**Solar sprint car for a school rally**

**Who and why**
- A secondary school enters pupils aged 14 to 15 in a yearly solar rally. It needs a small model car that a class can build and race.
- The car runs straight, on sunlight alone. There is no steering, remote control or energy storage.

**Volume and cost**
- 10 cars a year.
- Materials and bought parts: no more than €25 a car.

**Race rules**
- Solar supply rated 3 V and 2.25 W in full sun.
- 10 m from a standing start in no more than 10 s in full sun.
- The car stays inside a lane 2 m wide, starting from its middle.
- It can be switched on and off by hand while standing on the track.
- It carries a start number, read at check-in with the car in hand, on a field of at least 15 x 30 mm.

**Size and mass**
- No more than 230 mm long, 160 mm wide and 65 mm high on its wheels, to fit the class's storage boxes.
- No more than 200 g ready to run.
- At least 5 mm of ground clearance, for joints in the track.

**Use and environment**
- Dry summer days outdoors, up to 35 °C in the shade.
- It survives running into the hard board at the end of the track at racing speed.
- It survives being held still, switched on, in full sun for 10 minutes.

**Who makes it**
- A school workshop for small plastic, wood and sheet work, with simple metal cutting.
- There is no money for moulds.
- Pupils assemble the cars with hand tools, so nothing may depend on skilled alignment.

## Design

**What 2.25 W has to push**

I start with drag, because the supply is fixed. At an expected 165 g the car weighs 1.62 N. Rolling resistance of 3% is 0.049 N, or 0.94 mN m at a wheel of 19.4 mm radius. Plain bearings on 3 mm axles add about 1.62 N × 0.3 × 1.5 mm = 0.73 mN m. The driven axle therefore needs about 1.7 mN m to keep rolling.

A cheap flat solar motor, 24.4 mm across, turns at 3,500 rpm unloaded on 3 V. It gives about 0.5 mN m running and 2.4 mN m stalled. Driving the wheels directly, it pulls 2.4 / 19.4 = 0.12 N at best against 0.09 N of drag. That starts the car at 0.2 m/s², and 10 m would take nearly 10 s even if the surplus never fell, which it does.

One spur stage of 12 to 50 teeth gives 4.17 to 1. At 90% efficiency the axle gets about 1.9 mN m running and 9 mN m stalled. Its free speed is 840 rpm, and under the drag it settles near 840 × (1 − 1.7/9) = 680 rpm, or 1.4 m/s. The course then takes about 8 s including the start. A 60-tooth gear would pull harder, but at module 0.5 it is 31 mm across and leaves 3.9 mm under it. The 50-tooth gear is 26 mm across and leaves 6.4 mm.

At stall the tyres must pass 9 / 19.4 = 0.46 N. The driven wheels carry somewhat over half the weight, say 0.85 N. Bare acetal at a friction of 0.3 would slip at 0.26 N; rubber at 0.7 holds 0.6 N. So the driven wheels get O-rings in their rim grooves, and the free wheels stay bare.

**The panels are the chassis**

Three stock modules of 1 V and 0.75 W, each 60 x 120 x 3 mm, make up the rating. In parallel they would give the motor 1 V and a third of its speed, under 0.6 m/s, so they go in series. End to end they would be 360 mm long. Side by side they make a deck of 181 x 120 mm, which must run lengthwise, since 181 mm across breaks the width limit.

A 3 mm plywood base under them would weigh 181 × 120 × 3 mm × 0.65 g/cm³ = 42 g and take the car past 200 g. Thinner ply would pass, but the panels are already glass-fibre boards cast in resin. I glue them edge to edge with hot melt and bond two ice-lolly sticks across all three with epoxy. A seam set by eye and left 0.5 mm wider at one end would turn an axle by 4 mrad, so two slips of 0.5 mm card stand in each seam and set it. The sticks reach only 21 mm past the seam at the driven end, so two 38 mm strips of the same stick stand on edge there. On edge a strip is 16 times as stiff as flat. Three more lie flat as a pad for the number card, which is laser-cut.

**Keeping two axles parallel without a jig**

The lane sets this. If a pupil squares a holder by eye and is 0.5 mm out over the 121.7 mm between bearings, the axle is 4 mrad askew. With a 165 mm wheelbase that alone bends the path to a 40 m radius, a drift of 1.25 m in 10 m. So each of the four holders has a foot that overhangs its deck corner by 2 mm both ways and reaches 2.5 mm down both edges. Pushed home, it is placed and squared. The price is two mirrored pairs, which costs nothing in printing. For ten cars a mould is out of the question.

The holders are PETG. PLA is easier to print but softens near 60 °C, which a dark deck in the sun can approach. The axle bores are drilled after printing and reamed to 3.03 mm, and the rod runs directly in the plastic with 0.03 to 0.085 mm of play. A 3.1 mm drill alone would leave up to 0.2 mm, too much for the lane. A wider mouth leaves a bearing land only 1.7 mm long, so a holder may stand 1° askew before the rod binds. Bushes would add four parts to a €25 car for no need at this speed and load.

The axles are plain 3 mm bright steel rod, 136.5 mm long. Kit wheels and gear have 2.9 mm bores and press straight on, without flats, screws or collars. With the wheels flush at the rod's ends, their hubs leave 0.75 mm of side play at each holder.

**Where the motor goes**

Beside the axle, at equal height, the motor's seat would leave 15.7 − 12.4 − 1.5 = 1.8 mm for both the mount's wall and its clearance to the rod. I put the motor between deck and axle instead, 12° off plumb. The driven axle then stands 34 mm from the deck. The free axle needs no such room and stays at 24 mm, where a bump has a shorter lever on its holders. The car tips nearly 4° toward the free end, which costs well under 1% of light from an overhead sun.

The gears' centres are set at 15.7 mm, 0.2 more than theory. Tips would touch bottom at 13 + 2.375 = 15.375 mm, and the axle sinks up to 0.04 mm in its bores. The printed mount takes its place from a lip on the deck's end and a tongue against the holder's foot, so nobody sets the mesh. Its seat is open at the top. Two sprung flats press the motor onto the seat's floor, which fixes its height; a closed, tight ring could wedge it upward into the gear. The pinion is 6 mm wide against the gear's 2 mm, so side play never takes them out of mesh. The gear clears the motor's boss by 2.3 mm, or 1.55 mm at the end of the play.

Held still in full sun, the motor turns 3.5 V × 0.4 A = 1.4 W into heat, since the panels stay above their rated voltage. I estimate 76 to 88 °C at its can, so epoxy secures it, since hot melt would let go. Such a can also burns fingers, so a thermal switch is glued to the motor's back and wired into its red lead.

**Wiring and assembly**

Two links join the panels, and five leads join string, switch, thermal switch, motor and a splice. A 0.5 A slide switch bears the 0.4 A stall current. It lies on its side near the deck's edge, where a finger reaches it. The wires lie loose.

The deck is glued face down first, then strips, card and switch. The free holders follow, and their rod passes through them. The driven rod gets its gear and both holders before it goes onto the deck, because the gear is pressed on against a sleeve that stands where a holder will be. The mount slides in under the axle, then the motor with its pinion goes into the jaws. The drive is turned by hand before the epoxy sets. The thermal switch goes onto the motor's back. Wheels are pressed on between flat jaws, so the holders take no force. Wires come last. A worn wheel pulls off; a dead motor must be broken out of its glue.

**Against the brief**

- Supply, 3 V and 2.25 W: met by the panels' rating.
- 10 m in 10 s: about 8 s by estimate; to be tested.
- Lane: missed in the worst case. Bore position (0.15 mm) and play (up to 0.085 mm) allow 1.9 mrad per axle. With both against each other the drift is about 1.2 m, and 0.93 m is free. Panels glued askew add to it. Typical cars are to be tested. The driven holder away from the gear, which the end board spares, needs a screw that shifts its bearing along the car, turned after trial rolls until the car runs straight. How that bearing slides, and stays put without play of its own, has to be worked out. Play that lies one way in the trials and the other way in the race could still bring 0.85 m of drift; with the 0.2 mm of a drilled bore it would be 2.0 m. Only 0.08 m is then left for the trim's own error and the aim at the start, where half a degree alone takes 0.09 m, so the bores' play has to come down further. Whether a rod binds in the closer bores is to be tested.
- No skilled alignment: to be tested with pupils, the trial rolls and the trimming screw included. Holders and mount place themselves, and the card slips keep the panels' seams even.
- Size: met, at 203 x 136.5 x 57 mm.
- Mass: 165 g estimated, or nearly 180 g if holders and mount are printed solid; to be weighed.
- Ground clearance: met, 6.4 mm under the gear.
- Hand switch: met; its lever stands out 4 mm, ends 5 mm inside the deck's edge and is about 45 mm above the track.
- Number field: met, 22 x 38 mm.
- End board: missed by estimate. At the panels' 3.5 V in full sun the car reaches 1.67 m/s and carries 0.23 J. If wheels and legs give 2 mm, each of the two leading holders sees a peak near 115 N, and I estimate its glue at 88 N. A soft buffer has to meet the board before the wheels do, within the 27 mm still free in length, and then be tested. The same bump bends the deck's seams, whose glue has to prove itself too. A fall from a table may break a holder off.
- Summer heat: to be tested. PETG has a margin over a deck near 60 °C, but the hot melt in the seams may soften there, which leaves the panels to the sticks and strips in their epoxy.
- Held still in the sun: to be tested. PETG softens near 80 °C, so without a cut-out the mount has no sure margin at the motor. The thermal switch is there to cut the current before the can gets that hot. Its setting has to be found by test, so that a race on a hot day doesn't trip it.
- Cost: not costed. Printing, lolly sticks, plain rod and kit wheels and gears serve it, but all materials and bought parts have to be priced against the €25 before release.
- Gear mesh: if every error adds up, a drive may run tight or loose, hence the turn by hand. One that does needs a mount printed with its seat lower or higher.

The model below still lacks the trimming screw, the closer bores and the buffer. That holds up its release, and so do the pricing and the thermal switch's setting, without which the part can't be ordered.

design.py (build123d, millimetres) builds the pieces and their assembly, and ends with product, the parts list, where each made piece names the folder of its shop programs.

FILE: design.py
"""Pupils' solar sprint car, lying on its cells: three panels are the chassis, one motor drives one axle."""

import math

from build123d import *


# Deck
PANEL_W, PANEL_L = 60, 120
PANEL_T = 3
PANEL_CORNER, PANEL_EDGE = 1, 0.8  # radii of the cast resin
BOARD_T = 1.6  # glass-fibre backing
CELL_W, CELL_L, CELL_T, CELL_GAP = 26, 35, 0.2, 1.5
CELL_COLUMNS, CELL_ROWS = 2, 3  # the columns are in series
RIBBON_W, RIBBON_T = 2, 0.1
TERMINAL_X, TERMINAL_Y = 10, 54.5  # minus at -x, plus at +x
SOLDER_D, SOLDER_H = 3.8, 1.4
TAIL_H = 0.9  # the solder runs on along the ribbon to the panel's edge
SEAM = 0.5
SLIP_L, SLIP_H, SLIP_Y = 10, 2.5, 45  # slips of card that stand in a seam and set it
BEAD_W, BEAD_H = 2.2, 0.3
FOOT_BEAD, FOOT_BEAD_L, STRIP_BEAD = 2, 11, 1  # fillets of glue at the feet and the strip on the switch side
PANEL_PITCH = PANEL_W + SEAM
DECK_X, DECK_Y, DECK_Z = PANEL_PITCH + PANEL_W / 2, PANEL_L / 2, PANEL_T  # the deck's end, side and back

# Wood and card
STICK_L, STICK_W, STICK_T, STICK_END_R = 110, 8, 2, 3.5
STICK_X, STICK_Y = -4, 28
STRIP_L = 38
STRIP_PLACES = [(36.5, -54.5), (PANEL_PITCH / 2, 57.5)]
CARD_W, CARD_L, CARD_T = 22, STRIP_L, 0.5
CARD_STRIPS = 3  # lie flat under the card, which leaves an edge of them bare
CARD_X, CARD_Y, CARD_TURN = -61, 1, 10

# Axle holders; heights are from the deck
WHEELBASE = 165
FREE_H, DRIVEN_H = 24, 34
HOLDER_Y = 62  # outer face
LEG_W, LEG_T, LEG_OVER = 15, 6, 5
FOOT_W, FOOT_L, FOOT_T = 20, 13, 3
ROOT_R = 1.5
LEAD_IN = 0.3
DECK_LIP = 2.5  # where a foot overhangs, it reaches this far down the deck's edge, which places and squares it
AXLE_BORE = 3.03  # reamed; the rod runs in the plastic
RELIEF_D = 5  # the hole's mouth in the leg's inner face
RELIEF_L = 3  # leaves a short land, so a holder may stand one degree askew

# Axles and kit wheels
AXLE_D = 3  # plain bright rod, h9
HUB_BORE = 2.9  # of wheels and gear, a press fit on a plain 3 mm axle
SIDE_PLAY = 0.75  # at each wheel, once both are flush with the rod's ends
WHEEL_D, WHEEL_W, RIM_INNER_D = 37, 3, 31
HUB_D, BOSS_D, BOSS_L = 10, 6, 2.5
SPOKES, SPOKE_W, SPOKE_T, WINDOW_R = 5, 3, 2.2, 0.4
TYRE_CORD = 2  # O-ring, half sunk in the rim's groove
TYRE_SQUEEZE = 0.1  # the stretched ring flattens this much in its groove
SPOKE_TURNS = {"free": (180, -90), "driven": (-5, -80)}  # at -y and at +y

# Spur stage of moulded kit gears
MODULE, PRESSURE_ANGLE = 0.5, 20
GEAR_TEETH, GEAR_W, GEAR_Y = 50, 2, 40.5  # set out until it clears the motor's boss by 1.5 at the end of the side play
GEAR_HUB_D, GEAR_HUB_L = 7, 4
MARK_D, MARK_DEPTH, MARK_R, MARKS = 3, 0.4, 6.5, 4
PINION_TEETH, PINION_W = 12, 6  # pressed flush with the shaft's end
PINION_BORE = 1.9  # a press fit on a plain 2 mm shaft
TOOTH_LEAD = 0.5  # chamfer on both ends of the pinion's teeth, which slide into mesh
BACKLASH = 0.08  # off the teeth of each wheel
MESH_PLAY = 0.2  # added to the gears' centres; the axle sinks in its bores, and the motor's seat prints a little small
MOTOR_ANGLE = 12  # off plumb from the axle

# Brushed motor, size 300
MOTOR_D, MOTOR_L, MOTOR_FRONT_Y = 24.4, 12.3, 37
MOTOR_EDGE_R, CAN_WALL = 0.9, 0.5
MOTOR_BOSS_D, MOTOR_BOSS_H = 6, 1.2
SHAFT_D, SHAFT_L = 2, 8
MOTOR_HOLE_D, MOTOR_HOLE_X = 2, 8.5  # two M2 holes, unused here
CAP_T, CAP_PROUD, CAP_BOSS_H = 1, 0.3, 0.6
CAP_DIMPLE_D, CAP_DIMPLE_R, CAP_DIMPLE_TURN = 2.4, 8.5, 70
OUTLET_W, OUTLET_H, OUTLET_L = 5, 1.7, 3  # where the leads leave the can
MAGNET_BORE, MAGNET_L = 19.4, 6.5
BEARING_D, BEARING_L, BEARING_PLAY = 4.5, 1.3, 0.04
WASHER_T, END_PLAY = 0.1, 0.15  # thrust washers
STACK_D, STACK_L, STACK_Z = 18.8, 3, -4.6
POLES, POLE_W, SHOE_T, SHOE_GAP, CORE_D = 3, 2.6, 1.2, 3, 6
COIL_L, COIL_W, COIL_H = 4, 6.2, 5.8
COMMUTATOR_D, COMMUTATOR_L, COMMUTATOR_Z, COMMUTATOR_SLOT = 3.2, 2, -9, 0.2
BRUSH_W, BRUSH_T, BRUSH_TAG = 0.8, 0.2, 1.2

# Thermal switch on the motor's back
THERMAL_L, THERMAL_W, THERMAL_T = 16, 7.5, 3.5
THERMAL_Y = 7.5  # off the motor's axis, toward the deck, which clears the boss
THERMAL_TAG_L, THERMAL_TAG_W, THERMAL_TAG_T, THERMAL_PITCH = 3, 1.5, 0.4, 3

# Motor mount
MOUNT_W, MOUNT_H, MOUNT_T, MOUNT_Y = 29, 29, 5, 27
MOUNT_FOOT_L, MOUNT_GAP = 17, 16
SEAT_CLEAR = 0.2  # on each side of the can, which lies on the seat's floor
GRIP, GRIP_ANGLE = 0.2, 40  # a flat on each jaw, above the axis, stands this far into the can and presses it down
SADDLE_GLUE = 0.1  # line of epoxy between can and saddle
SADDLE_W, LIP_H, LIP_L = 10, 1.5, 2.5  # the can's front edge stops on the lip

# Slide switch with a mounting flange
SWITCH_X, SWITCH_Y = -2, -51
FLANGE_L, FLANGE_T, SWITCH_W = 19.5, 0.5, 5.8
FLANGE_HOLE_D, FLANGE_HOLE_PITCH = 2.2, 15
CASE_L, CASE_H, CASE_WALL, BASE_T = 11.5, 4.3, 0.4, 1.2
CLAW_W, CLAW_PITCH, CLAW_REACH = 2, 6, 1.2
TAG_PITCH, TAG_W, TAG_T, TAG_L = 3.2, 1.8, 0.5, 3.5
TAG_SOLDER_D = 2.2
LEVER_W, LEVER_L, TRAVEL = 3, 4, 3
SLIDER_L, SLIDER_PLAY, CONTACT_H = 7, 0.2, 0.3
BRIDGE_L, BRIDGE_T = 4.2, 0.2

# Wiring
SPLICE_D, SPLICE_L, SPLICE_X, SPLICE_Y = 2.4, 8, 56, 41.5  # the soldered joint of two leads, as a sleeve
WIRE_D, MOTOR_WIRE_D = 1.2, 0.9

FREE_X, DRIVEN_X = -WHEELBASE / 2, WHEELBASE / 2
FREE_Z, DRIVEN_Z = DECK_Z + FREE_H, DECK_Z + DRIVEN_H
WHEEL_Y = HOLDER_Y + SIDE_PLAY + BOSS_L + WHEEL_W / 2
AXLE_L = 2 * WHEEL_Y + WHEEL_W
CENTRES = MODULE * (GEAR_TEETH + PINION_TEETH) / 2 + MESH_PLAY
MOTOR_X = DRIVEN_X - CENTRES * math.sin(math.radians(MOTOR_ANGLE))
MOTOR_Z = DRIVEN_Z - CENTRES * math.cos(math.radians(MOTOR_ANGLE))
SEAT_D, SEAT_H = MOTOR_D + 2 * SEAT_CLEAR, MOTOR_Z - DECK_Z + SEAT_CLEAR  # the seat's floor sets the gears' centres
RATIO = GEAR_TEETH / PINION_TEETH
CELL_Z = PANEL_T - BOARD_T - CELL_T
TAG_Z = TAG_T - CASE_H - BASE_T - TAG_L  # where a wire is soldered to the switch
CAP_Z = CAP_T - MOTOR_L  # inner face of the end cap
MOTOR_TAG = (-MOTOR_D / 2 - BRUSH_TAG, (COMMUTATOR_D + BRUSH_T) / 2, CAP_Z + BRUSH_W / 2)

UP = (Align.CENTER, Align.CENTER, Align.MIN)
DOWN = (Align.CENTER, Align.CENTER, Align.MAX)


def tip_diameter(teeth):
    return MODULE * (teeth + 2)


def involute_outline(teeth):
    """A spur wheel's section, with a tooth on +x."""
    alpha = math.radians(PRESSURE_ANGLE)
    pitch_r, tip_r = MODULE * teeth / 2, tip_diameter(teeth) / 2
    base_r, root_r = pitch_r * math.cos(alpha), tip_r - 2.25 * MODULE
    thickness = MODULE * math.pi / 2 - BACKLASH

    def flank_point(r):
        roll = math.acos(base_r / r)
        half = thickness / (2 * pitch_r) + (math.tan(alpha) - alpha) - (math.tan(roll) - roll)
        return r * math.cos(half), r * math.sin(half)

    start_r = max(base_r, root_r)
    flank = [flank_point(start_r + (tip_r - start_r) * k / 4) for k in range(5)]
    with BuildSketch() as tooth:
        with BuildLine():
            Line((0, 0), flank[0])
            Spline(*flank)
            mirror(about=Plane.XZ)
            ThreePointArc(flank[-1], (tip_r, 0), (flank[-1][0], -flank[-1][1]))
        make_face()
    with BuildSketch() as outline:
        Circle(root_r)
        with PolarLocations(0, teeth):
            add(tooth.sketch)
    return outline.sketch


# ---- Made pieces


def axle_holder(height, mirrored=False):
    """Outer face on y = 0, the deck's back on z = 0; the foot points inboard, to -y, and the deck ends at +x (-x if mirrored)."""
    back = (Align.CENTER, Align.MAX, Align.MIN)
    end, side = DECK_X - DRIVEN_X, DECK_Y - HOLDER_Y
    with BuildPart() as holder:
        with Locations((0, 0, -DECK_LIP)):
            Box(FOOT_W, FOOT_L, DECK_LIP + FOOT_T, align=back)
        with Locations((end, side)):  # the deck's corner sits in here
            Box(FOOT_W, FOOT_L, DECK_LIP, align=Align.MAX, mode=Mode.SUBTRACT)
        mouth = holder.edges().group_by(Axis.Z)[0]
        chamfer(mouth.filter_by_position(Axis.X, end, end) + mouth.filter_by_position(Axis.Y, side, side), LEAD_IN)
        Box(LEG_W, LEG_T, height + LEG_OVER, align=back)
        at_foot = holder.edges().filter_by_position(Axis.Z, FOOT_T, FOOT_T)
        fillet([e for e in at_foot if abs(e.center().X) <= LEG_W / 2 and -LEG_T <= e.center().Y < 0], ROOT_R)
        with Locations(Plane.XZ.rotated((0, 0, 180)).location * Pos(0, height)):
            CounterSinkHole(AXLE_BORE / 2, AXLE_BORE / 2 + LEAD_IN, counter_sink_angle=90)
        with Locations(Plane.XZ.offset(LEG_T - RELIEF_L).location * Pos(0, height)):  # its cone leads the rod in
            Cylinder(RELIEF_D / 2, RELIEF_L, align=UP, mode=Mode.SUBTRACT)
            CounterSinkHole(AXLE_BORE / 2, RELIEF_D / 2, counter_sink_angle=90)
        if mirrored:
            mirror(about=Plane.YZ, mode=Mode.REPLACE)
    return holder.part


def make_free_holder():
    return axle_holder(FREE_H)


def make_free_holder_mirrored():
    return axle_holder(FREE_H, mirrored=True)


def make_driven_holder():
    return axle_holder(DRIVEN_H)


def make_driven_holder_mirrored():
    return axle_holder(DRIVEN_H, mirrored=True)


def make_motor_mount():
    """The face that the motor enters lies on y = 0, the foot on z = 0. A lip on the deck's end and a tongue against the holder place it."""
    front = (Align.CENTER, Align.MIN, Align.MIN)
    axis_h, saddle_r = MOTOR_Z - DECK_Z, MOTOR_D / 2 + SADDLE_GLUE
    lip_y = MOTOR_FRONT_Y - MOUNT_Y - MOTOR_EDGE_R * (2 - math.sqrt(2)) - SADDLE_GLUE
    end, reach = DECK_X - MOTOR_X, HOLDER_Y - FOOT_L - MOUNT_Y
    with BuildPart() as mount:
        Box(MOUNT_W, MOUNT_T, MOUNT_H, align=front)
        Box(MOUNT_W, MOUNT_FOOT_L, FOOT_T, align=front)
        fillet(mount.edges().filter_by(Axis.X).filter_by_position(Axis.Y, MOUNT_T, MOUNT_T).sort_by(Axis.Z)[0], ROOT_R)
        with Locations((-SADDLE_W / 2, 0)):  # tongue
            Box((SADDLE_W + MOUNT_W) / 2, reach, FOOT_T, align=Align.MIN)
        with Locations((end, 0, -DECK_LIP)):  # lip
            Box(MOUNT_W / 2 - end, reach, DECK_LIP, align=Align.MIN)
        chamfer(mount.edges().group_by(Axis.Z)[0].sort_by(Axis.X)[0], LEAD_IN)
        Box(SADDLE_W, lip_y + LIP_L, axis_h - saddle_r + 2 * LIP_H, align=front)
        with BuildSketch(Plane.XY.offset(axis_h)):
            Polygon((0, MOUNT_T), (saddle_r, MOUNT_T), (saddle_r, lip_y), (saddle_r - LIP_H, lip_y + LIP_H),
                    (saddle_r - LIP_H, MOUNT_FOOT_L), (0, MOUNT_FOOT_L), align=None)
        revolve(axis=Axis((0, 0, axis_h), (0, 1, 0)), mode=Mode.SUBTRACT)
        with BuildSketch(Plane.XZ):
            with Locations((0, SEAT_H)):
                Circle(SEAT_D / 2)
            with Locations((0, axis_h)):  # the jaws' flats
                with PolarLocations(MOTOR_D / 2 - GRIP, 2, GRIP_ANGLE, 180 - 2 * GRIP_ANGLE, endpoint=True):
                    Rectangle(SEAT_D, SEAT_D, align=(Align.MIN, Align.CENTER), mode=Mode.SUBTRACT)
        extrude(amount=-MOUNT_T, mode=Mode.SUBTRACT)
        with Locations((0, 0, axis_h)):
            Box(MOUNT_GAP, MOUNT_T, MOUNT_H, align=front, mode=Mode.SUBTRACT)  # parts the jaws
        entry = mount.edges().filter_by_position(Axis.Y, 0, 0)
        flats = entry.filter_by(GeomType.LINE).filter_by(Axis.X, reverse=True).filter_by(Axis.Z, reverse=True)
        chamfer(entry.filter_by(GeomType.CIRCLE) + flats.filter_by_position(Axis.Z, axis_h, MOUNT_H), 2 * LEAD_IN)
    return mount.part


def make_axle():
    with BuildPart() as axle:
        Cylinder(AXLE_D / 2, AXLE_L)
        chamfer(axle.edges().filter_by(GeomType.CIRCLE), LEAD_IN)
    return axle.part


def make_strip():
    """A length of stick that stands on its edge."""
    with BuildPart() as strip:
        Box(STRIP_L, STICK_T, STICK_W, align=UP)
    return strip.part


def make_number_card():
    with BuildPart() as card:
        Box(CARD_W, CARD_L, CARD_T, align=UP)
    return card.part


def make_card_slip():
    """Stands on its edge in a seam; the glue runs over it."""
    with BuildPart() as slip:
        Box(SEAM, SLIP_L, SLIP_H, align=UP)
    return slip.part


# ---- Kit parts


def wheel_windows():
    """The openings between the spokes, one of which lies on +x."""
    with BuildSketch() as windows:
        Circle(RIM_INNER_D / 2)
        Circle(HUB_D / 2, mode=Mode.SUBTRACT)
        with PolarLocations(0, SPOKES):
            Rectangle(WHEEL_D / 2, SPOKE_W, align=(Align.MIN, Align.CENTER), mode=Mode.SUBTRACT)
        fillet(windows.vertices(), WINDOW_R)
    return windows.sketch


def make_wheel():
    """The rim's middle lies on z = 0; the boss points to -z, toward the holder."""
    with BuildPart() as wheel:
        Cylinder(WHEEL_D / 2, WHEEL_W)
        Torus(WHEEL_D / 2, TYRE_CORD / 2, mode=Mode.SUBTRACT)
        with Locations((0, 0, -WHEEL_W / 2)):
            Cylinder(BOSS_D / 2, BOSS_L, align=DOWN)
        with BuildSketch(Plane.XY.offset(WHEEL_W / 2 - SPOKE_T)):  # the spokes are thinner than rim and hub
            Circle(RIM_INNER_D / 2)
            Circle(HUB_D / 2, mode=Mode.SUBTRACT)
        extrude(amount=-WHEEL_W, mode=Mode.SUBTRACT)
        extrude(wheel_windows(), WHEEL_W, both=True, mode=Mode.SUBTRACT)
        with Locations(Plane.YX.offset(WHEEL_W / 2 + BOSS_L)):
            CounterSinkHole(HUB_BORE / 2, HUB_BORE / 2 + LEAD_IN, counter_sink_angle=90)
    return wheel.part


def make_gear():
    """The face toward the motor lies on z = 0; the hub points to +z."""
    with BuildPart() as gear:
        extrude(involute_outline(GEAR_TEETH), GEAR_W)
        Cylinder(GEAR_HUB_D / 2, GEAR_W + GEAR_HUB_L, align=UP)
        with PolarLocations(MARK_R, MARKS):
            Cylinder(MARK_D / 2, MARK_DEPTH, align=UP, mode=Mode.SUBTRACT)
        with Locations(Plane.YX):
            CounterSinkHole(HUB_BORE / 2, HUB_BORE / 2 + LEAD_IN, counter_sink_angle=90)
    return gear.part


def make_pinion():
    with BuildPart() as pinion:
        Cylinder(tip_diameter(PINION_TEETH) / 2 + BACKLASH, PINION_W, align=UP)
        chamfer(pinion.edges().filter_by(GeomType.CIRCLE), TOOTH_LEAD + BACKLASH)
        extrude(involute_outline(PINION_TEETH), PINION_W, mode=Mode.INTERSECT)
        with Locations(Plane.YX, Plane.XY.offset(PINION_W)):
            CounterSinkHole(PINION_BORE / 2, PINION_BORE / 2 + LEAD_IN, counter_sink_angle=90)
    return pinion.part


def make_stick():
    with BuildPart() as stick:
        with BuildSketch():
            RectangleRounded(STICK_L, STICK_W, STICK_END_R)
        extrude(amount=STICK_T)
    return stick.part


# ---- Solar panel: the cells look to -z through the resin, the terminals lie on the back at +y


def make_panel_cells():
    with BuildPart() as cells:
        with BuildSketch(Plane.XY.offset(CELL_Z)):
            with GridLocations(CELL_W + CELL_GAP, CELL_L + CELL_GAP, CELL_COLUMNS, CELL_ROWS):
                Rectangle(CELL_W, CELL_L)
        extrude(amount=CELL_T)
    return cells.part


def make_panel_ribbons():
    """Three conductors that only the cells join: minus to the first column's fronts, its backs to the second's fronts, and those cells' backs to plus."""
    cells_y = (CELL_ROWS * (CELL_L + CELL_GAP) - CELL_GAP) / 2
    link_y = -cells_y - CELL_GAP
    front, back = CELL_Z - RIBBON_T, CELL_Z + CELL_T
    runs = [(-TERMINAL_X, front, -cells_y, DECK_Y), (-TERMINAL_X, back, link_y, cells_y),
            (TERMINAL_X, front, link_y, cells_y), (TERMINAL_X, back, -cells_y, DECK_Y)]
    corner = (Align.CENTER, Align.MAX, Align.MIN)
    with BuildPart() as ribbons:
        for x, z, start, end in runs:  # on the cells
            with Locations((x, end, z)):
                Box(RIBBON_W, end - start, RIBBON_T, align=corner)
        with Locations((0, link_y, back)):  # the series link crosses on the board and drops to the second column's front
            Box(2 * TERMINAL_X + RIBBON_W, RIBBON_W, RIBBON_T, align=corner)
        with Locations((TERMINAL_X, link_y, front)):
            Box(RIBBON_W, RIBBON_T, back - front, align=corner)
        for x, z in ((-TERMINAL_X, front), (TERMINAL_X, back)):  # round the edge and along the back
            with Locations((x, DECK_Y, z)):
                Box(RIBBON_W, RIBBON_T, PANEL_T - z, align=corner)
            with Locations((x, DECK_Y, PANEL_T - RIBBON_T)):
                Box(RIBBON_W, DECK_Y - TERMINAL_Y, RIBBON_T, align=corner)
        with BuildPart(mode=Mode.PRIVATE) as solder:
            with BuildSketch(Plane.XZ):
                Ellipse(SOLDER_D / 2, SOLDER_H)
                Rectangle(SOLDER_D, SOLDER_D, align=(Align.MIN, Align.MIN), mode=Mode.INTERSECT)
            revolve()
            with BuildSketch(Plane.XZ):
                Ellipse(RIBBON_W / 2, TAIL_H)
                Rectangle(SOLDER_D, SOLDER_D, align=(Align.CENTER, Align.MIN), mode=Mode.INTERSECT)
            extrude(amount=TERMINAL_Y - DECK_Y)
        with Locations((-TERMINAL_X, TERMINAL_Y, PANEL_T), (TERMINAL_X, TERMINAL_Y, PANEL_T)):
            add(solder.part)
    return ribbons.part


def make_panel_board():
    ribbons = make_panel_ribbons()
    with BuildPart() as board:
        with BuildSketch(Plane.XY.offset(PANEL_T)):
            RectangleRounded(PANEL_W, PANEL_L, PANEL_CORNER)
        extrude(amount=-BOARD_T)
        add(ribbons, mode=Mode.SUBTRACT)
    return board.part


def make_panel_resin():
    cells, ribbons = make_panel_cells(), make_panel_ribbons()
    with BuildPart() as resin:
        with BuildSketch():
            RectangleRounded(PANEL_W, PANEL_L, PANEL_CORNER)
        extrude(amount=PANEL_T - BOARD_T)
        fillet(resin.edges().group_by(Axis.Z)[0], PANEL_EDGE)
        add(cells, mode=Mode.SUBTRACT)
        add(ribbons, mode=Mode.SUBTRACT)
    return resin.part


def make_seam_glue():
    """Fills the gap between two panels; its bead is pressed flat under the wood."""
    with BuildPart() as glue:
        with BuildSketch(Plane.XZ):
            with Locations((0, PANEL_T)):
                Ellipse(BEAD_W / 2, BEAD_H)
                Rectangle(BEAD_W, BEAD_W, align=(Align.CENTER, Align.MIN), mode=Mode.INTERSECT)
                Rectangle(SEAM, PANEL_T - BEAD_H, align=(Align.CENTER, Align.MAX))
        extrude(amount=PANEL_L / 2 - PANEL_CORNER, both=True)
        with Locations((0, -STICK_Y, PANEL_T), (0, STICK_Y, PANEL_T)):
            Box(STICK_L, STICK_W, STICK_T, align=UP, mode=Mode.SUBTRACT)
        with Locations(*[(0, y, PANEL_T) for _, y in STRIP_PLACES]):
            Box(STRIP_L, STICK_T, STICK_W, align=UP, mode=Mode.SUBTRACT)
        with Locations((0, -SLIP_Y, 0), (0, SLIP_Y, 0)):
            Box(SEAM, SLIP_L, SLIP_H, align=UP, mode=Mode.SUBTRACT)
    return glue.part


def make_foot_glue():
    """A fillet round a foot's inner corner, which stands on the origin; the foot lies at +x and +y."""
    with BuildPart() as glue:
        with Locations((-FOOT_BEAD, -FOOT_BEAD)):
            Box(FOOT_BEAD + FOOT_BEAD_L, FOOT_BEAD + FOOT_BEAD_L, FOOT_BEAD, align=Align.MIN)
        top = glue.edges().group_by(Axis.Z)[-1]
        chamfer([top.sort_by(Axis.X)[0], top.sort_by(Axis.Y)[0]], FOOT_BEAD - BEAD_H)
        Box(FOOT_BEAD_L, FOOT_BEAD_L, FOOT_BEAD, align=Align.MIN, mode=Mode.SUBTRACT)
    return glue.part


def make_strip_glue():
    """A fillet along a strip's inner face, which lies on y = 0; it runs over the seam's bead."""
    with BuildPart() as glue:
        with BuildSketch(Plane.YZ):
            Polygon((0, 0), (STRIP_BEAD, 0), (0, STRIP_BEAD), align=None)
        extrude(amount=STRIP_L / 2, both=True)
        with BuildSketch(Plane.XZ):
            with Locations((PANEL_PITCH / 2 - STRIP_PLACES[0][0], 0)):
                Ellipse(BEAD_W / 2, BEAD_H)
        extrude(amount=-STRIP_BEAD, mode=Mode.SUBTRACT)
    return glue.part


# ---- Motor: the can's front lies on z = 0, the shaft points to +z, the leads leave at -x


def make_motor_can():
    with BuildPart() as can:
        Cylinder(MOTOR_D / 2, MOTOR_L - CAP_PROUD, align=DOWN)
        fillet(can.edges().group_by(Axis.Z)[-1], MOTOR_EDGE_R)
        Cylinder(MOTOR_BOSS_D / 2, MOTOR_BOSS_H, align=UP)
        with Locations((0, 0, -CAN_WALL)):
            Cylinder(MOTOR_D / 2 - CAN_WALL, MOTOR_L, align=DOWN, mode=Mode.SUBTRACT)
            Cylinder(BEARING_D / 2, BEARING_L + END_PLAY, align=UP, mode=Mode.SUBTRACT)
        Hole(SHAFT_D / 2 + LEAD_IN)
        with PolarLocations(MOTOR_HOLE_X, 2):
            Hole(MOTOR_HOLE_D / 2)
        with Locations((-MOTOR_D / 2, 0, CAP_PROUD - MOTOR_L)):
            Box(OUTLET_L, OUTLET_W, OUTLET_H, align=UP, mode=Mode.SUBTRACT)  # this notch clocks the end cap
    return can.part


def make_motor_magnet():
    with BuildPart() as magnet:
        with Locations((0, 0, STACK_Z)):
            Cylinder(MOTOR_D / 2 - CAN_WALL, MAGNET_L)
        Hole(MAGNET_BORE / 2)
    return magnet.part


def make_motor_bearings():
    with BuildPart() as bearings:
        with Locations((0, 0, -CAN_WALL), (0, 0, CAP_Z - CAP_PROUD)):
            Cylinder(BEARING_D / 2, BEARING_L, align=UP)
        Hole((SHAFT_D + BEARING_PLAY) / 2)
    return bearings.part


def make_motor_brushes():
    tag_x, tag_y, tag_z = MOTOR_TAG
    with BuildPart() as brushes:
        with BuildSketch(Plane.XZ.offset(-tag_y), Plane.XZ.offset(tag_y)):
            with BuildLine():
                Polyline((tag_x, tag_z), (-MAGNET_BORE / 2, tag_z), (-CORE_D, COMMUTATOR_Z), (COMMUTATOR_D / 2, COMMUTATOR_Z))
                offset(amount=BRUSH_W / 2)
            make_face()
        extrude(amount=BRUSH_T / 2, both=True)
    return brushes.part


def make_motor_cap():
    brushes = make_motor_brushes()
    with BuildPart() as cap:
        with Locations((0, 0, CAP_Z)):
            Cylinder(MOTOR_D / 2 - CAN_WALL, CAP_T, align=DOWN)
        with Locations((0, 0, -MOTOR_L - CAP_BOSS_H)):
            Cylinder(MOTOR_BOSS_D / 2, CAP_BOSS_H + CAP_T - CAP_PROUD + BEARING_L, align=UP)
        fillet(cap.edges().group_by(Axis.Z)[0], CAP_BOSS_H / 2)
        with Locations((0, 0, CAP_Z - CAP_PROUD)):
            Cylinder(BEARING_D / 2, BEARING_L, align=UP, mode=Mode.SUBTRACT)
        with Locations((-MOTOR_D / 2, 0, CAP_PROUD - MOTOR_L)):
            Box(OUTLET_L, OUTLET_W, OUTLET_H, align=(Align.MIN, Align.CENTER, Align.MIN))
        with Locations((0, 0, -MOTOR_L)):
            with PolarLocations(CAP_DIMPLE_R, 2, start_angle=CAP_DIMPLE_TURN):
                Cylinder(CAP_DIMPLE_D / 2, CAP_T / 2, align=UP, mode=Mode.SUBTRACT)
        add(brushes, mode=Mode.SUBTRACT)
    return cap.part


def make_motor_rotor():
    with BuildPart() as rotor:
        with Locations((0, 0, CAP_Z)):
            Cylinder(SHAFT_D / 2, SHAFT_L - CAP_Z, align=UP)
        chamfer(rotor.edges().group_by(Axis.Z)[-1], LEAD_IN)
        with BuildSketch(Plane.XY.offset(STACK_Z)):  # laminations
            Circle(STACK_D / 2)
            Circle(STACK_D / 2 - SHOE_T, mode=Mode.SUBTRACT)
            with PolarLocations(STACK_D / 2, POLES, start_angle=180 / POLES):
                Rectangle(CORE_D, SHOE_GAP, mode=Mode.SUBTRACT)
            with PolarLocations(0, POLES):
                Rectangle((STACK_D - SHOE_T) / 2, POLE_W, align=(Align.MIN, Align.CENTER))
            Circle(CORE_D / 2)
        extrude(amount=STACK_L / 2, both=True)
        with Locations((0, 0, -CAN_WALL - END_PLAY), (0, 0, COMMUTATOR_Z - COMMUTATOR_L / 2)):
            Cylinder(COMMUTATOR_D / 2, WASHER_T, align=DOWN)
    return rotor.part


def make_motor_windings():
    with BuildPart() as coil:
        with BuildSketch(Plane.YZ.offset(CORE_D / 2 + LEAD_IN)):
            with Locations((0, STACK_Z)):
                RectangleRounded(COIL_W, COIL_H, (COIL_W - POLE_W) / 2)
                Rectangle(POLE_W, STACK_L, mode=Mode.SUBTRACT)
        extrude(amount=COIL_L)
    with BuildPart() as windings:
        with PolarLocations(0, POLES):
            add(coil.part)
        with BuildSketch(Plane.XY.offset(COMMUTATOR_Z)):  # commutator
            Circle(COMMUTATOR_D / 2)
            Circle(SHAFT_D / 2, mode=Mode.SUBTRACT)
            with PolarLocations(SHAFT_D / 2, POLES):
                Rectangle(SHAFT_D, COMMUTATOR_SLOT, mode=Mode.SUBTRACT)
        extrude(amount=COMMUTATOR_L / 2, both=True)
    return windings.part


# ---- Slide switch: the flange's face lies on z = 0, the lever points to +z and slides along x


def make_switch_frame():
    with BuildPart() as frame:
        Box(FLANGE_L, SWITCH_W, FLANGE_T, align=DOWN)
        Box(CASE_L, SWITCH_W, CASE_H, align=DOWN)
        with Locations((0, 0, -FLANGE_T)):
            Box(CASE_L - 2 * CASE_WALL, SWITCH_W - 2 * CASE_WALL, CASE_H, align=DOWN, mode=Mode.SUBTRACT)
        Box(LEVER_W + TRAVEL, LEVER_W + SLIDER_PLAY, FLANGE_T, align=DOWN, mode=Mode.SUBTRACT)  # its ends stop the lever
        with GridLocations(FLANGE_HOLE_PITCH, 0, 2, 1):
            Hole(FLANGE_HOLE_D / 2)
        with Locations((0, 0, -CASE_H)):  # four claws, folded over the base
            with GridLocations(CLAW_PITCH, SWITCH_W - CASE_WALL, 2, 2):
                Box(CLAW_W, CASE_WALL, BASE_T, align=DOWN)
        with Locations((0, 0, -CASE_H - BASE_T)):
            with GridLocations(CLAW_PITCH, SWITCH_W - CLAW_REACH, 2, 2):
                Box(CLAW_W, CLAW_REACH, CASE_WALL, align=DOWN)
    return frame.part


def make_switch_tags():
    with BuildPart() as tags:
        with Locations((0, 0, CONTACT_H - CASE_H)):
            with GridLocations(TAG_PITCH, 0, 3, 1):
                Box(TAG_T, TAG_W, CONTACT_H + BASE_T + TAG_L, align=DOWN)
        with Locations((-TAG_PITCH, 0, TAG_Z), (0, 0, TAG_Z)):  # solder on the two wired tags
            Sphere(TAG_SOLDER_D / 2)
    return tags.part


def make_switch_base():
    frame, tags = make_switch_frame(), make_switch_tags()
    with BuildPart() as base:
        with Locations((0, 0, -CASE_H)):
            Box(CASE_L, SWITCH_W, BASE_T, align=DOWN)
        add(frame, mode=Mode.SUBTRACT)
        add(tags, mode=Mode.SUBTRACT)
    return base.part


def make_switch_slider():
    """Set to off, at +x; the switch's own detent keeps it at either end."""
    with BuildPart() as slider:
        with Locations((TRAVEL / 2, 0, -FLANGE_T)):
            Box(SLIDER_L, SWITCH_W - 2 * CASE_WALL - SLIDER_PLAY, CASE_H - FLANGE_T - CONTACT_H - BRIDGE_T, align=DOWN)
            Box(LEVER_W, LEVER_W, FLANGE_T + LEVER_L, align=UP)
        chamfer(slider.edges().group_by(Axis.Z)[-1], LEAD_IN)
    return slider.part


def make_switch_bridge():
    """Rides on the slider; at -x it joins the two wired tags."""
    with BuildPart() as bridge:
        with Locations((TRAVEL / 2, 0, CONTACT_H - CASE_H)):
            Box(BRIDGE_L, TAG_W, BRIDGE_T, align=UP)
    return bridge.part


# ---- Other bought pieces


def make_tyre():
    with BuildPart() as tyre:
        Torus(WHEEL_D / 2 - TYRE_SQUEEZE, TYRE_CORD / 2)
    return tyre.part


def make_thermal_switch():
    """The face on the motor lies on z = 0; both tags leave at -x."""
    with BuildPart() as thermal:
        Box(THERMAL_L, THERMAL_W, THERMAL_T, align=DOWN)
        chamfer(thermal.edges().filter_by(Axis.X), LEAD_IN)
        with Locations((-THERMAL_L / 2, 0, -THERMAL_T / 2)):
            with GridLocations(0, THERMAL_PITCH, 1, 2):
                Box(THERMAL_TAG_L, THERMAL_TAG_W, THERMAL_TAG_T, align=(Align.MAX, Align.CENTER, Align.CENTER))
    return thermal.part


def make_splice():
    with BuildPart() as splice:
        Cylinder(SPLICE_D / 2, SPLICE_L)
        fillet(splice.edges().filter_by(GeomType.CIRCLE), (SPLICE_D - WIRE_D) / 2)
    return splice.part


# ---- Places and wires


def across(x, y, z, side=1, turn=0):
    """A place whose z runs across the car, toward side * y, turned about that axis."""
    return Pos(x, y, z) * Rot(-90 * side, 0, 0) * Rot(0, 0, turn)


def wire(d, finish, *points):
    """A loose wire on the deck, through these points."""
    way = [Vector(p) for p in points]
    heads = [(way[min(k + 1, len(way) - 1)] - way[max(k - 1, 0)]).normalized() for k in range(len(way))]
    return {"d": d, "finish": finish, "through": [["deck", list(p), list(h)] for p, h in zip(way, heads)]}


def terminal(panel, pole):
    """The solder point of panel -1, 0 or 1; pole is -1 or 1."""
    return panel * PANEL_PITCH + pole * TERMINAL_X, TERMINAL_Y - SOLDER_D / 4, DECK_Z + SOLDER_H / 2


if __name__ == "__main__":
    sides = (-1, 1)
    panels = [Pos(k * PANEL_PITCH, 0) for k in (-1, 0, 1)]
    axles = {"free": (FREE_X, FREE_Z), "driven": (DRIVEN_X, DRIVEN_Z)}
    at_motor = across(MOTOR_X, MOTOR_FRONT_Y, MOTOR_Z)
    at_thermal = at_motor * Pos(0, THERMAL_Y, -MOTOR_L)
    at_switch = across(SWITCH_X, SWITCH_Y, DECK_Z + SWITCH_W / 2, side=-1)
    at_card = Pos(CARD_X, CARD_Y, DECK_Z) * Rot(0, 0, CARD_TURN)
    flat_strips = [at_card * Pos((k - CARD_STRIPS / 2) * STICK_W, 0, STICK_T / 2) * Rot(0, 0, 90) * Rot(90, 0, 0) for k in range(CARD_STRIPS)]
    at_corner = lambda x, s: Pos(x, s * HOLDER_Y, DECK_Z) * Rot(0, 0, 90 - 90 * s)
    mesh_angle = 90 + MOTOR_ANGLE  # a tooth of the gear points here, into a gap of the pinion
    gear_turn = mesh_angle - GEAR_TEETH // (2 * MARKS) * 360 / GEAR_TEETH
    pinion_turn = mesh_angle + 180 + 180 / PINION_TEETH

    board, resin, cells, ribbons = make_panel_board(), make_panel_resin(), make_panel_cells(), make_panel_ribbons()
    glue, slip, stick, strip = make_seam_glue(), make_card_slip(), make_stick(), make_strip()
    axle, wheel, tyre, foot_glue = make_axle(), make_wheel(), make_tyre(), make_foot_glue()

    assembly = Compound(children=[
        *[place * board for place in panels],  # Panel board
        *[place * resin for place in panels],  # Panel resin
        *[place * cells for place in panels],  # Panel cells
        *[place * ribbons for place in panels],  # Panel ribbons
        *[Pos(s * PANEL_PITCH / 2, 0) * glue for s in sides],  # Seam glue
        *[Pos(s * PANEL_PITCH / 2, t * SLIP_Y) * slip for s in sides for t in sides],  # Card slip
        *[Pos(STICK_X, s * STICK_Y, DECK_Z) * stick for s in sides],  # Stick
        *[place * strip for place in [*(Pos(x, y, DECK_Z) for x, y in STRIP_PLACES), *flat_strips]],  # Strip
        Pos(*STRIP_PLACES[0], DECK_Z) * Pos(0, STICK_T / 2) * make_strip_glue(),  # Strip glue-1
        at_card * Pos((CARD_STRIPS * STICK_W - CARD_W) / 2, 0, STICK_T) * make_number_card(),  # Number card-1
        at_corner(FREE_X, -1) * make_free_holder(),  # Free holder-1
        at_corner(FREE_X, 1) * make_free_holder_mirrored(),  # Free holder mirrored-1
        at_corner(DRIVEN_X, 1) * make_driven_holder(),  # Driven holder-1
        at_corner(DRIVEN_X, -1) * make_driven_holder_mirrored(),  # Driven holder mirrored-1
        *[Pos(s * (DRIVEN_X - FOOT_W / 2), FOOT_L - HOLDER_Y, DECK_Z) * Rot(0, 0, 45 * s - 135) * foot_glue for s in sides],  # Foot glue
        *[across(x, 0, z) * axle for x, z in axles.values()],  # Axle
        *[across(x, s * WHEEL_Y, z, s, turn) * wheel for end, (x, z) in axles.items() for s, turn in zip(sides, SPOKE_TURNS[end])],  # Wheel
        *[across(DRIVEN_X, s * WHEEL_Y, DRIVEN_Z, s) * tyre for s in sides],  # Tyre
        across(DRIVEN_X, GEAR_Y, DRIVEN_Z, turn=gear_turn) * make_gear(),  # Gear-1
        at_motor * Pos(0, 0, SHAFT_L - PINION_W) * Rot(0, 0, pinion_turn) * make_pinion(),  # Pinion-1
        Pos(MOTOR_X, MOUNT_Y, DECK_Z) * make_motor_mount(),  # Motor mount-1
        at_motor * make_motor_can(),  # Motor can-1
        at_motor * make_motor_magnet(),  # Motor magnet-1
        at_motor * make_motor_cap(),  # Motor cap-1
        at_motor * make_motor_bearings(),  # Motor bearings-1
        at_motor * make_motor_brushes(),  # Motor brushes-1
        at_motor * make_motor_rotor(),  # Motor rotor-1
        at_motor * make_motor_windings(),  # Motor windings-1
        at_thermal * make_thermal_switch(),  # Thermal switch-1
        at_switch * make_switch_frame(),  # Switch frame-1
        at_switch * make_switch_base(),  # Switch base-1
        at_switch * make_switch_tags(),  # Switch tags-1
        at_switch * make_switch_slider(),  # Switch slider-1
        at_switch * make_switch_bridge(),  # Switch bridge-1
        across(SPLICE_X, SPLICE_Y, DECK_Z + SPLICE_D / 2) * make_splice(),  # Splice-1
    ])

    PANEL = "small solar panel 1 V 0.75 W, 120 x 60 x 3, epoxy"
    MOTOR = "brushed solar motor RF-300, 3 V, 3500 rpm, with leads"
    EPOXY = "two-part glue, epoxy resin"
    SWITCH = "slide switch SPDT with flange and detent, 19.5 x 5.8, 3 mm travel, 0.5 A 50 V"
    panel_parts = lambda n: [f"Panel {part}-{n}" for part in ("board", "resin", "cells", "ribbons")]
    stator = [f"Motor {part}-1" for part in ("can", "magnet", "cap", "bearings", "brushes")]
    rotor = ["Motor rotor-1", "Motor windings-1"]
    switch = [f"Switch {part}-1" for part in ("frame", "base", "tags", "slider", "bridge")]
    above, plus_y, minus_y = [0, 0, 1], [0, 1, 0], [0, -1, 0]

    motor_tag = lambda s: tuple((at_motor * Pos(MOTOR_TAG[0], s * MOTOR_TAG[1], MOTOR_TAG[2])).position)
    thermal_tag = lambda s: tuple((at_thermal * Pos(-THERMAL_L / 2 - THERMAL_TAG_L, s * THERMAL_PITCH / 2, -THERMAL_T / 2)).position)
    switch_tag = lambda k: tuple((at_switch * Pos(k * TAG_PITCH, 0, TAG_Z)).position)
    splice_end = lambda s: (SPLICE_X, SPLICE_Y + s * SPLICE_L / 2, DECK_Z + SPLICE_D / 2)
    BROWN, RED, BLACK = "#8a5a44 plastic", "#b8202e plastic", "black plastic"

    def tyred(n):  # the ring is stretched and rolled over the rim
        return {"group": f"wheel {n}", "steps": [{"put": [f"Wheel-{n}"]}, {"put": [f"Tyre-{n - 2}"], "from": [0, 2 * n - 7, 0], "travel": 6}]}

    def holder_limits(height, hand):
        sole, side, end = [0, -FOOT_L / 2, 0], [0, DECK_Y - HOLDER_Y, -DECK_LIP / 2], [hand * (DECK_X - DRIVEN_X), -FOOT_L / 2, -DECK_LIP / 2]
        return {"general": "ISO 2768-mK", "datums": [sole, side, end],
                "features": [{"at": [0, -RELIEF_L / 2, height], "d": AXLE_BORE, "size": "H9", "position": 0.15}]}

    product = {
        "name": "Solar sprint car",
        "yearly": 10,
        "pieces": {
            "Free holder": {"folder": "free_holder", "material": "PETG", "finish": "white plastic"},
            "Free holder mirrored": {"folder": "free_holder_mirrored", "material": "PETG", "finish": "white plastic"},
            "Driven holder": {"folder": "driven_holder", "material": "PETG", "finish": "white plastic"},
            "Driven holder mirrored": {"folder": "driven_holder_mirrored", "material": "PETG", "finish": "white plastic"},
            "Motor mount": {"folder": "motor_mount", "material": "PETG", "finish": "white plastic"},
            "Axle": {"folder": "axle", "material": "steel C45", "finish": "blackened steel"},
            "Strip": {"folder": "strip", "material": "beech", "finish": "beech"},
            "Number card": {"folder": "number_card", "material": "card", "finish": "white paper"},
            "Card slip": {"folder": "card_slip", "material": "card", "finish": "white paper"},
            "Wheel": {"bought": "moulded model wheel 37 x 3, five spokes, grooved rim, bore 2.9 for a 3 mm axle", "material": "acetal (POM)", "finish": "black plastic", "grams": 2},
            "Gear": {"bought": "moulded spur gear, module 0.5, 50 teeth, bore 2.9 for a 3 mm axle", "material": "acetal (POM)", "finish": "#a01828 plastic", "grams": 1.5},
            "Pinion": {"bought": "moulded pinion, module 0.5, 12 teeth, 6 wide, bore 1.9 for a 2 mm shaft", "material": "PA6", "finish": "white plastic", "grams": 0.15},
            "Stick": {"bought": "ice-lolly stick 110 x 8 x 2", "material": "beech", "finish": "beech", "grams": 1.2},
            "Panel board": {"bought": PANEL, "material": "fibreglass and epoxy", "finish": "#101216 plastic", "grams": 20},
            "Panel resin": {"bought": PANEL, "material": "epoxy", "finish": "clear", "grams": 10},
            "Panel cells": {"bought": PANEL, "material": "silicon", "finish": "dark blue", "grams": 2.5},
            "Panel ribbons": {"bought": PANEL, "material": "tinned copper", "finish": "tinned", "grams": 1},
            "Seam glue": {"bought": "hot-melt glue, EVA resin", "material": "EVA resin", "finish": "#70737a plastic", "grams": 0.2},
            "Foot glue": {"bought": EPOXY, "material": "epoxy resin", "finish": "#9a9da2 plastic", "grams": 0.07},
            "Strip glue": {"bought": EPOXY, "material": "epoxy resin", "finish": "#70737a plastic", "grams": 0.02},
            "Tyre": {"bought": "O-ring 34 x 2, NBR 70", "material": "rubber NBR", "finish": "dark grey rubber", "grams": 0.45},
            "Motor can": {"bought": MOTOR, "material": "steel", "finish": "steel", "grams": 5.5},
            "Motor magnet": {"bought": MOTOR, "material": "ferrite", "finish": "dark grey plastic", "grams": 4.2},
            "Motor cap": {"bought": MOTOR, "material": "steel", "finish": "#4c524e paint", "grams": 3.7},  # with its plastic brush holder
            "Motor bearings": {"bought": MOTOR, "material": "sintered bronze", "finish": "bronze", "grams": 0.3},
            "Motor brushes": {"bought": MOTOR, "material": "phosphor bronze", "finish": "bronze", "grams": 0.05},
            "Motor rotor": {"bought": MOTOR, "material": "steel", "finish": "steel", "grams": 3.7},
            "Motor windings": {"bought": MOTOR, "material": "copper", "finish": "copper", "grams": 2.8},
            "Switch frame": {"bought": SWITCH, "material": "steel", "finish": "zinc steel", "grams": 0.8},
            "Switch base": {"bought": SWITCH, "material": "phenolic laminate", "finish": "#b5562b plastic", "grams": 0.1},
            "Switch tags": {"bought": SWITCH, "material": "brass", "finish": "tinned", "grams": 0.18},
            "Switch slider": {"bought": SWITCH, "material": "pom", "finish": "black plastic", "grams": 0.2},
            "Switch bridge": {"bought": SWITCH, "material": "phosphor bronze", "finish": "bronze", "grams": 0.013},
            "Thermal switch": {"bought": "thermal switch, opens when hot and resets itself, 16 x 7.5 x 3.5, solder tags, at least 0.5 A, setting to be found by test", "material": "PA6", "finish": "black plastic", "grams": 0.8},
            "Splice": {"bought": "solder splice in a heat-shrink sleeve, 2.4 x 8", "material": "tinned copper", "finish": "black plastic", "grams": 0.1},
        },
        "bodies": {
            "deck": ["Panel board-2"],
            "driven axle": ["Axle-2", "Gear-1", "Wheel-3", "Wheel-4", "Tyre-1", "Tyre-2"],
            "free axle": ["Axle-1", "Wheel-1", "Wheel-2"],
            "motor rotor": [*rotor, "Pinion-1"],
            "slider": ["Switch slider-1", "Switch bridge-1"],
        },
        # The glue is hot melt in the seams and under the splice; elsewhere it is epoxy on roughened faces, which bears a stalled motor's 80 C.
        "joins": [
            *[[f"Seam glue-{n}", f"Panel board-{n + k}", "glue"] for n in (1, 2) for k in (0, 1)],
            *[[f"Stick-{n}", f"Panel board-{k}", "glue"] for n in (1, 2) for k in (1, 2, 3)],
            *[[f"Strip-{n}", f"Panel board-{k}", "glue"] for n in (1, 2) for k in (2, 3)],
            *[[f"Strip-{n}", other, "glue"] for n in (3, 4, 5) for other in ("Panel board-1", "Number card-1")],
            *[[copy, "Panel board-1", "glue"] for copy in ("Free holder-1", "Free holder mirrored-1", "Foot glue-1")],
            *[[copy, "Panel board-3", "glue"] for copy in ("Driven holder-1", "Driven holder mirrored-1", "Foot glue-2", "Motor mount-1", "Splice-1")],
            ["Foot glue-1", "Free holder-1", "glue"],
            ["Foot glue-2", "Driven holder mirrored-1", "glue"],
            ["Strip glue-1", "Strip-1", "glue"],
            *[[f"Card slip-{n}", f"Seam glue-{(n + 1) // 2}", "glue"] for n in (1, 2, 3, 4)],
            ["Motor mount-1", "Driven holder-1", "glue"],
            ["Switch frame-1", "Panel board-2", "glue"],
            ["Thermal switch-1", "Motor cap-1", "glue"],
            ["Motor can-1", "Motor mount-1", "glue"],  # on the saddle
            ["Motor can-1", "Motor mount-1", "press"],  # in the jaws
            *[[f"Wheel-{n}", "Axle-1", "press"] for n in (1, 2)],
            *[[f"Wheel-{n}", "Axle-2", "press"] for n in (3, 4)],
            *[[f"Tyre-{n}", f"Wheel-{n + 2}", "press"] for n in (1, 2)],  # an O-ring, stretched 3% in its groove and drawn as fitted
            ["Gear-1", "Axle-2", "press"],
            ["Pinion-1", "Motor rotor-1", "press"],
        ],
        "joints": [
            {"name": "driven axle", "type": "hinge", "on": "deck", "moves": "driven axle", "at": [DRIVEN_X, 0, DRIVEN_Z], "axis": plus_y},
            {"name": "free axle", "type": "hinge", "on": "deck", "moves": "free axle", "at": [FREE_X, 0, FREE_Z], "axis": plus_y},
            {"name": "motor", "type": "hinge", "on": "deck", "moves": "motor rotor", "at": [MOTOR_X, MOTOR_FRONT_Y, MOTOR_Z], "axis": plus_y},
            {"name": "switch", "type": "slide", "on": "deck", "moves": "slider", "at": list(at_switch.position), "axis": [-1, 0, 0], "range": [0, TRAVEL],
             "holds_by": ["Switch slider-1", "Switch frame-1"]},
        ],
        "stops": [{"joint": "switch", "at": end, "between": ["Switch slider-1", "Switch frame-1"]} for end in (0, TRAVEL)],
        "couples": [{"follows": "motor", "drive": "driven axle", "ratio": -RATIO, "between": ["Pinion-1", "Gear-1"]}],
        # At 3 V the motor gives 0.5 mN m running and 2.4 stalled; the spur stage passes 90%. The speed is that without load, from 3500 rpm.
        "drives": [{"joint": "driven axle", "by": ["Motor can-1", "Motor rotor-1"], "rated": 0.0018, "peak": 0.009, "speed": 5000, "brake": False}],
        # One rail: three panels of 1 V and 0.75 A in series, rated 3 V. The motor loads them lightly, so in full sun they stay
        # near 3.5 V; it bears 4.5 V, and takes about 0.1 A running and 0.4 A stalled.
        # String plus, switch (0.5 A), red lead with the thermal switch in it, motor, black lead, splice, string minus; the switch is the stop.
        # The brown wire is 0.14 mm2 and bears the panels' short-circuit current, so there is no fuse; nor a board, brake or sensor.
        # Each end is soldered; the wires go on last.
        "cables": [
            wire(WIRE_D, BROWN, terminal(-1, 1), (-45, 46, 4), (-38, 39, 4), (-29, 36, 4.2), (-19, 39, 4), (-13, 46, 4), terminal(0, -1)),
            wire(WIRE_D, BROWN, terminal(0, 1), (12, 46, 5), (19, 42, 5), (29, 40, 5), (37, 39, 5), (45, 44, 5), terminal(1, -1)),
            wire(WIRE_D, BROWN, terminal(1, 1), (66, 45, 7.5), (62.5, 37, 6.5), (56.5, 27, 4), (49, 17, 4), (35, 7, 5), (26, -3, 6), (2, -17, 8), (-7, -26, 8), (-12, -33, 7), (-12.5, -37, 6.5), (-10, -41, 6), switch_tag(-1)),
            wire(MOTOR_WIRE_D, RED, motor_tag(1), (63.1, 25.4, 19.2), (62.3, 24.4, 17.7), (63.1, 23.4, 16.2), (65.5, 23, 15.7), thermal_tag(-1)),
            wire(MOTOR_WIRE_D, RED, thermal_tag(1), (62.5, 23, 12.2), (56, 24, 10), (45, 28, 6), (33, 24, 6), (22, 22, 5), (4, 22, 4), (-6, 18, 4), (-10, 8, 4), (-11, -6, 5), (-9, -21, 6), (-5, -33, 6), switch_tag(0)),
            wire(MOTOR_WIRE_D, BLACK, motor_tag(-1), (61, 26, 20), (57, 27, 12), (56, 31, 6), splice_end(-1)),
            wire(WIRE_D, BROWN, terminal(-1, -1), (-68, 43, 5), (-62, 36, 6), (-53, 32, 6), (-28, 21, 6), (-10, 9, 7), (3, 6, 7), (17, 8.5, 8), (26, 14, 8), (36.5, 24.5, 8.5), (46, 34, 8.5), (48.5, 42, 8.5), (50, 49, 8.5), (53, 52, 7), (56, 50, 5), splice_end(1)),
        ],
        "order": [
            {"put": panel_parts(2)},
            {"put": [f"Card slip-{n}" for n in (1, 2, 3, 4)], "from": above, "travel": 10},  # the outer panels are pushed against them
            {"put": panel_parts(1), "from": [-1, 0, 0], "travel": 10},
            {"put": panel_parts(3), "from": [1, 0, 0], "travel": 10},
            {"put": ["Seam glue-1", "Seam glue-2"], "in_place": "poured"},  # run in from the glue gun
            {"put": ["Stick-1", "Stick-2"], "from": above, "travel": 10},
            {"put": ["Strip-1", "Strip-2"], "from": above, "travel": 15},
            {"put": ["Strip glue-1"], "in_place": "poured"},
            *[{"put": [copy], "from": above, "travel": 15} for copy in ("Strip-3", "Strip-4", "Strip-5", "Number card-1")],
            {"put": switch, "from": above, "travel": 15},
            # Each holder is pushed against both edges of its corner.
            {"put": ["Free holder-1", "Free holder mirrored-1"], "from": above, "travel": 20},
            {"put": ["Axle-1"], "from": minus_y, "travel": 140},
            {"group": "driven end", "steps": [
                {"put": ["Axle-2"]},
                {"put": ["Gear-1"], "from": plus_y, "travel": 35},  # it lies on a sleeve that sets its depth: the rod is pressed through until it meets the anvil
                {"put": ["Driven holder mirrored-1"], "from": minus_y, "travel": 25},
                {"put": ["Driven holder-1"], "from": plus_y, "travel": 25}]},
            {"put": ["@driven end"], "from": above, "travel": 20},  # by its two holders
            {"put": ["Foot glue-1", "Foot glue-2"], "in_place": "poured"},
            {"put": ["Motor mount-1"], "path": [[0, 0, 1], [30, 0, 0]]},  # in under the axle, clear of the glue, then down on its lip and tongue
            {"group": "drive", "steps": [
                {"put": stator + rotor},
                {"put": ["Pinion-1"], "from": plus_y, "travel": 12}]},  # by a flat ram, until that meets the shaft, whose far end is supported
            {"put": ["@drive"], "from": minus_y, "travel": 22},  # the jaws guide the can before the teeth meet; it just touches the lip, and lies flat on the seat's floor
            {"put": ["Thermal switch-1"], "from": minus_y, "travel": 15},
            # An axle's two wheels are pressed between flat jaws, until these meet the rod's ends; the holders take none of the force.
            {"put": ["Wheel-1"], "from": minus_y, "travel": 10},
            {"put": ["Wheel-2"], "from": plus_y, "travel": 10},
            tyred(3),
            tyred(4),
            {"put": ["@wheel 3"], "from": minus_y, "travel": 10},
            {"put": ["@wheel 4"], "from": plus_y, "travel": 10},
            {"put": ["Splice-1"], "from": above, "travel": 15},
        ],
        "show": [
            {"move": {"switch": TRAVEL}, "seconds": 0.7},
            {"move": {"driven axle": 1080, "free axle": 1080 * (WHEEL_D + TYRE_CORD) / WHEEL_D}, "seconds": 4.6, "steady": True},
            {"move": {"switch": 0}, "seconds": 0.7},
        ],
        # Bores and seat are placed from the faces that meet the deck, which keeps the axles level and parallel and the gears at their centres.
        "tolerances": {
            "Free holder": holder_limits(FREE_H, 1),
            "Free holder mirrored": holder_limits(FREE_H, -1),
            "Driven holder": holder_limits(DRIVEN_H, 1),
            "Driven holder mirrored": holder_limits(DRIVEN_H, -1),
            "Motor mount": {"general": "ISO 2768-mK", "datums": [[0, MOUNT_FOOT_L / 2, 0], [DECK_X - MOTOR_X, MOUNT_FOOT_L / 2, -DECK_LIP / 2]],
                            "features": [{"at": [0, MOUNT_T / 2, SEAT_H], "d": SEAT_D, "position": 0.2}]},
        },
        "spec": {"grams": 165, "volts": 3, "watts": 2.25},
    }
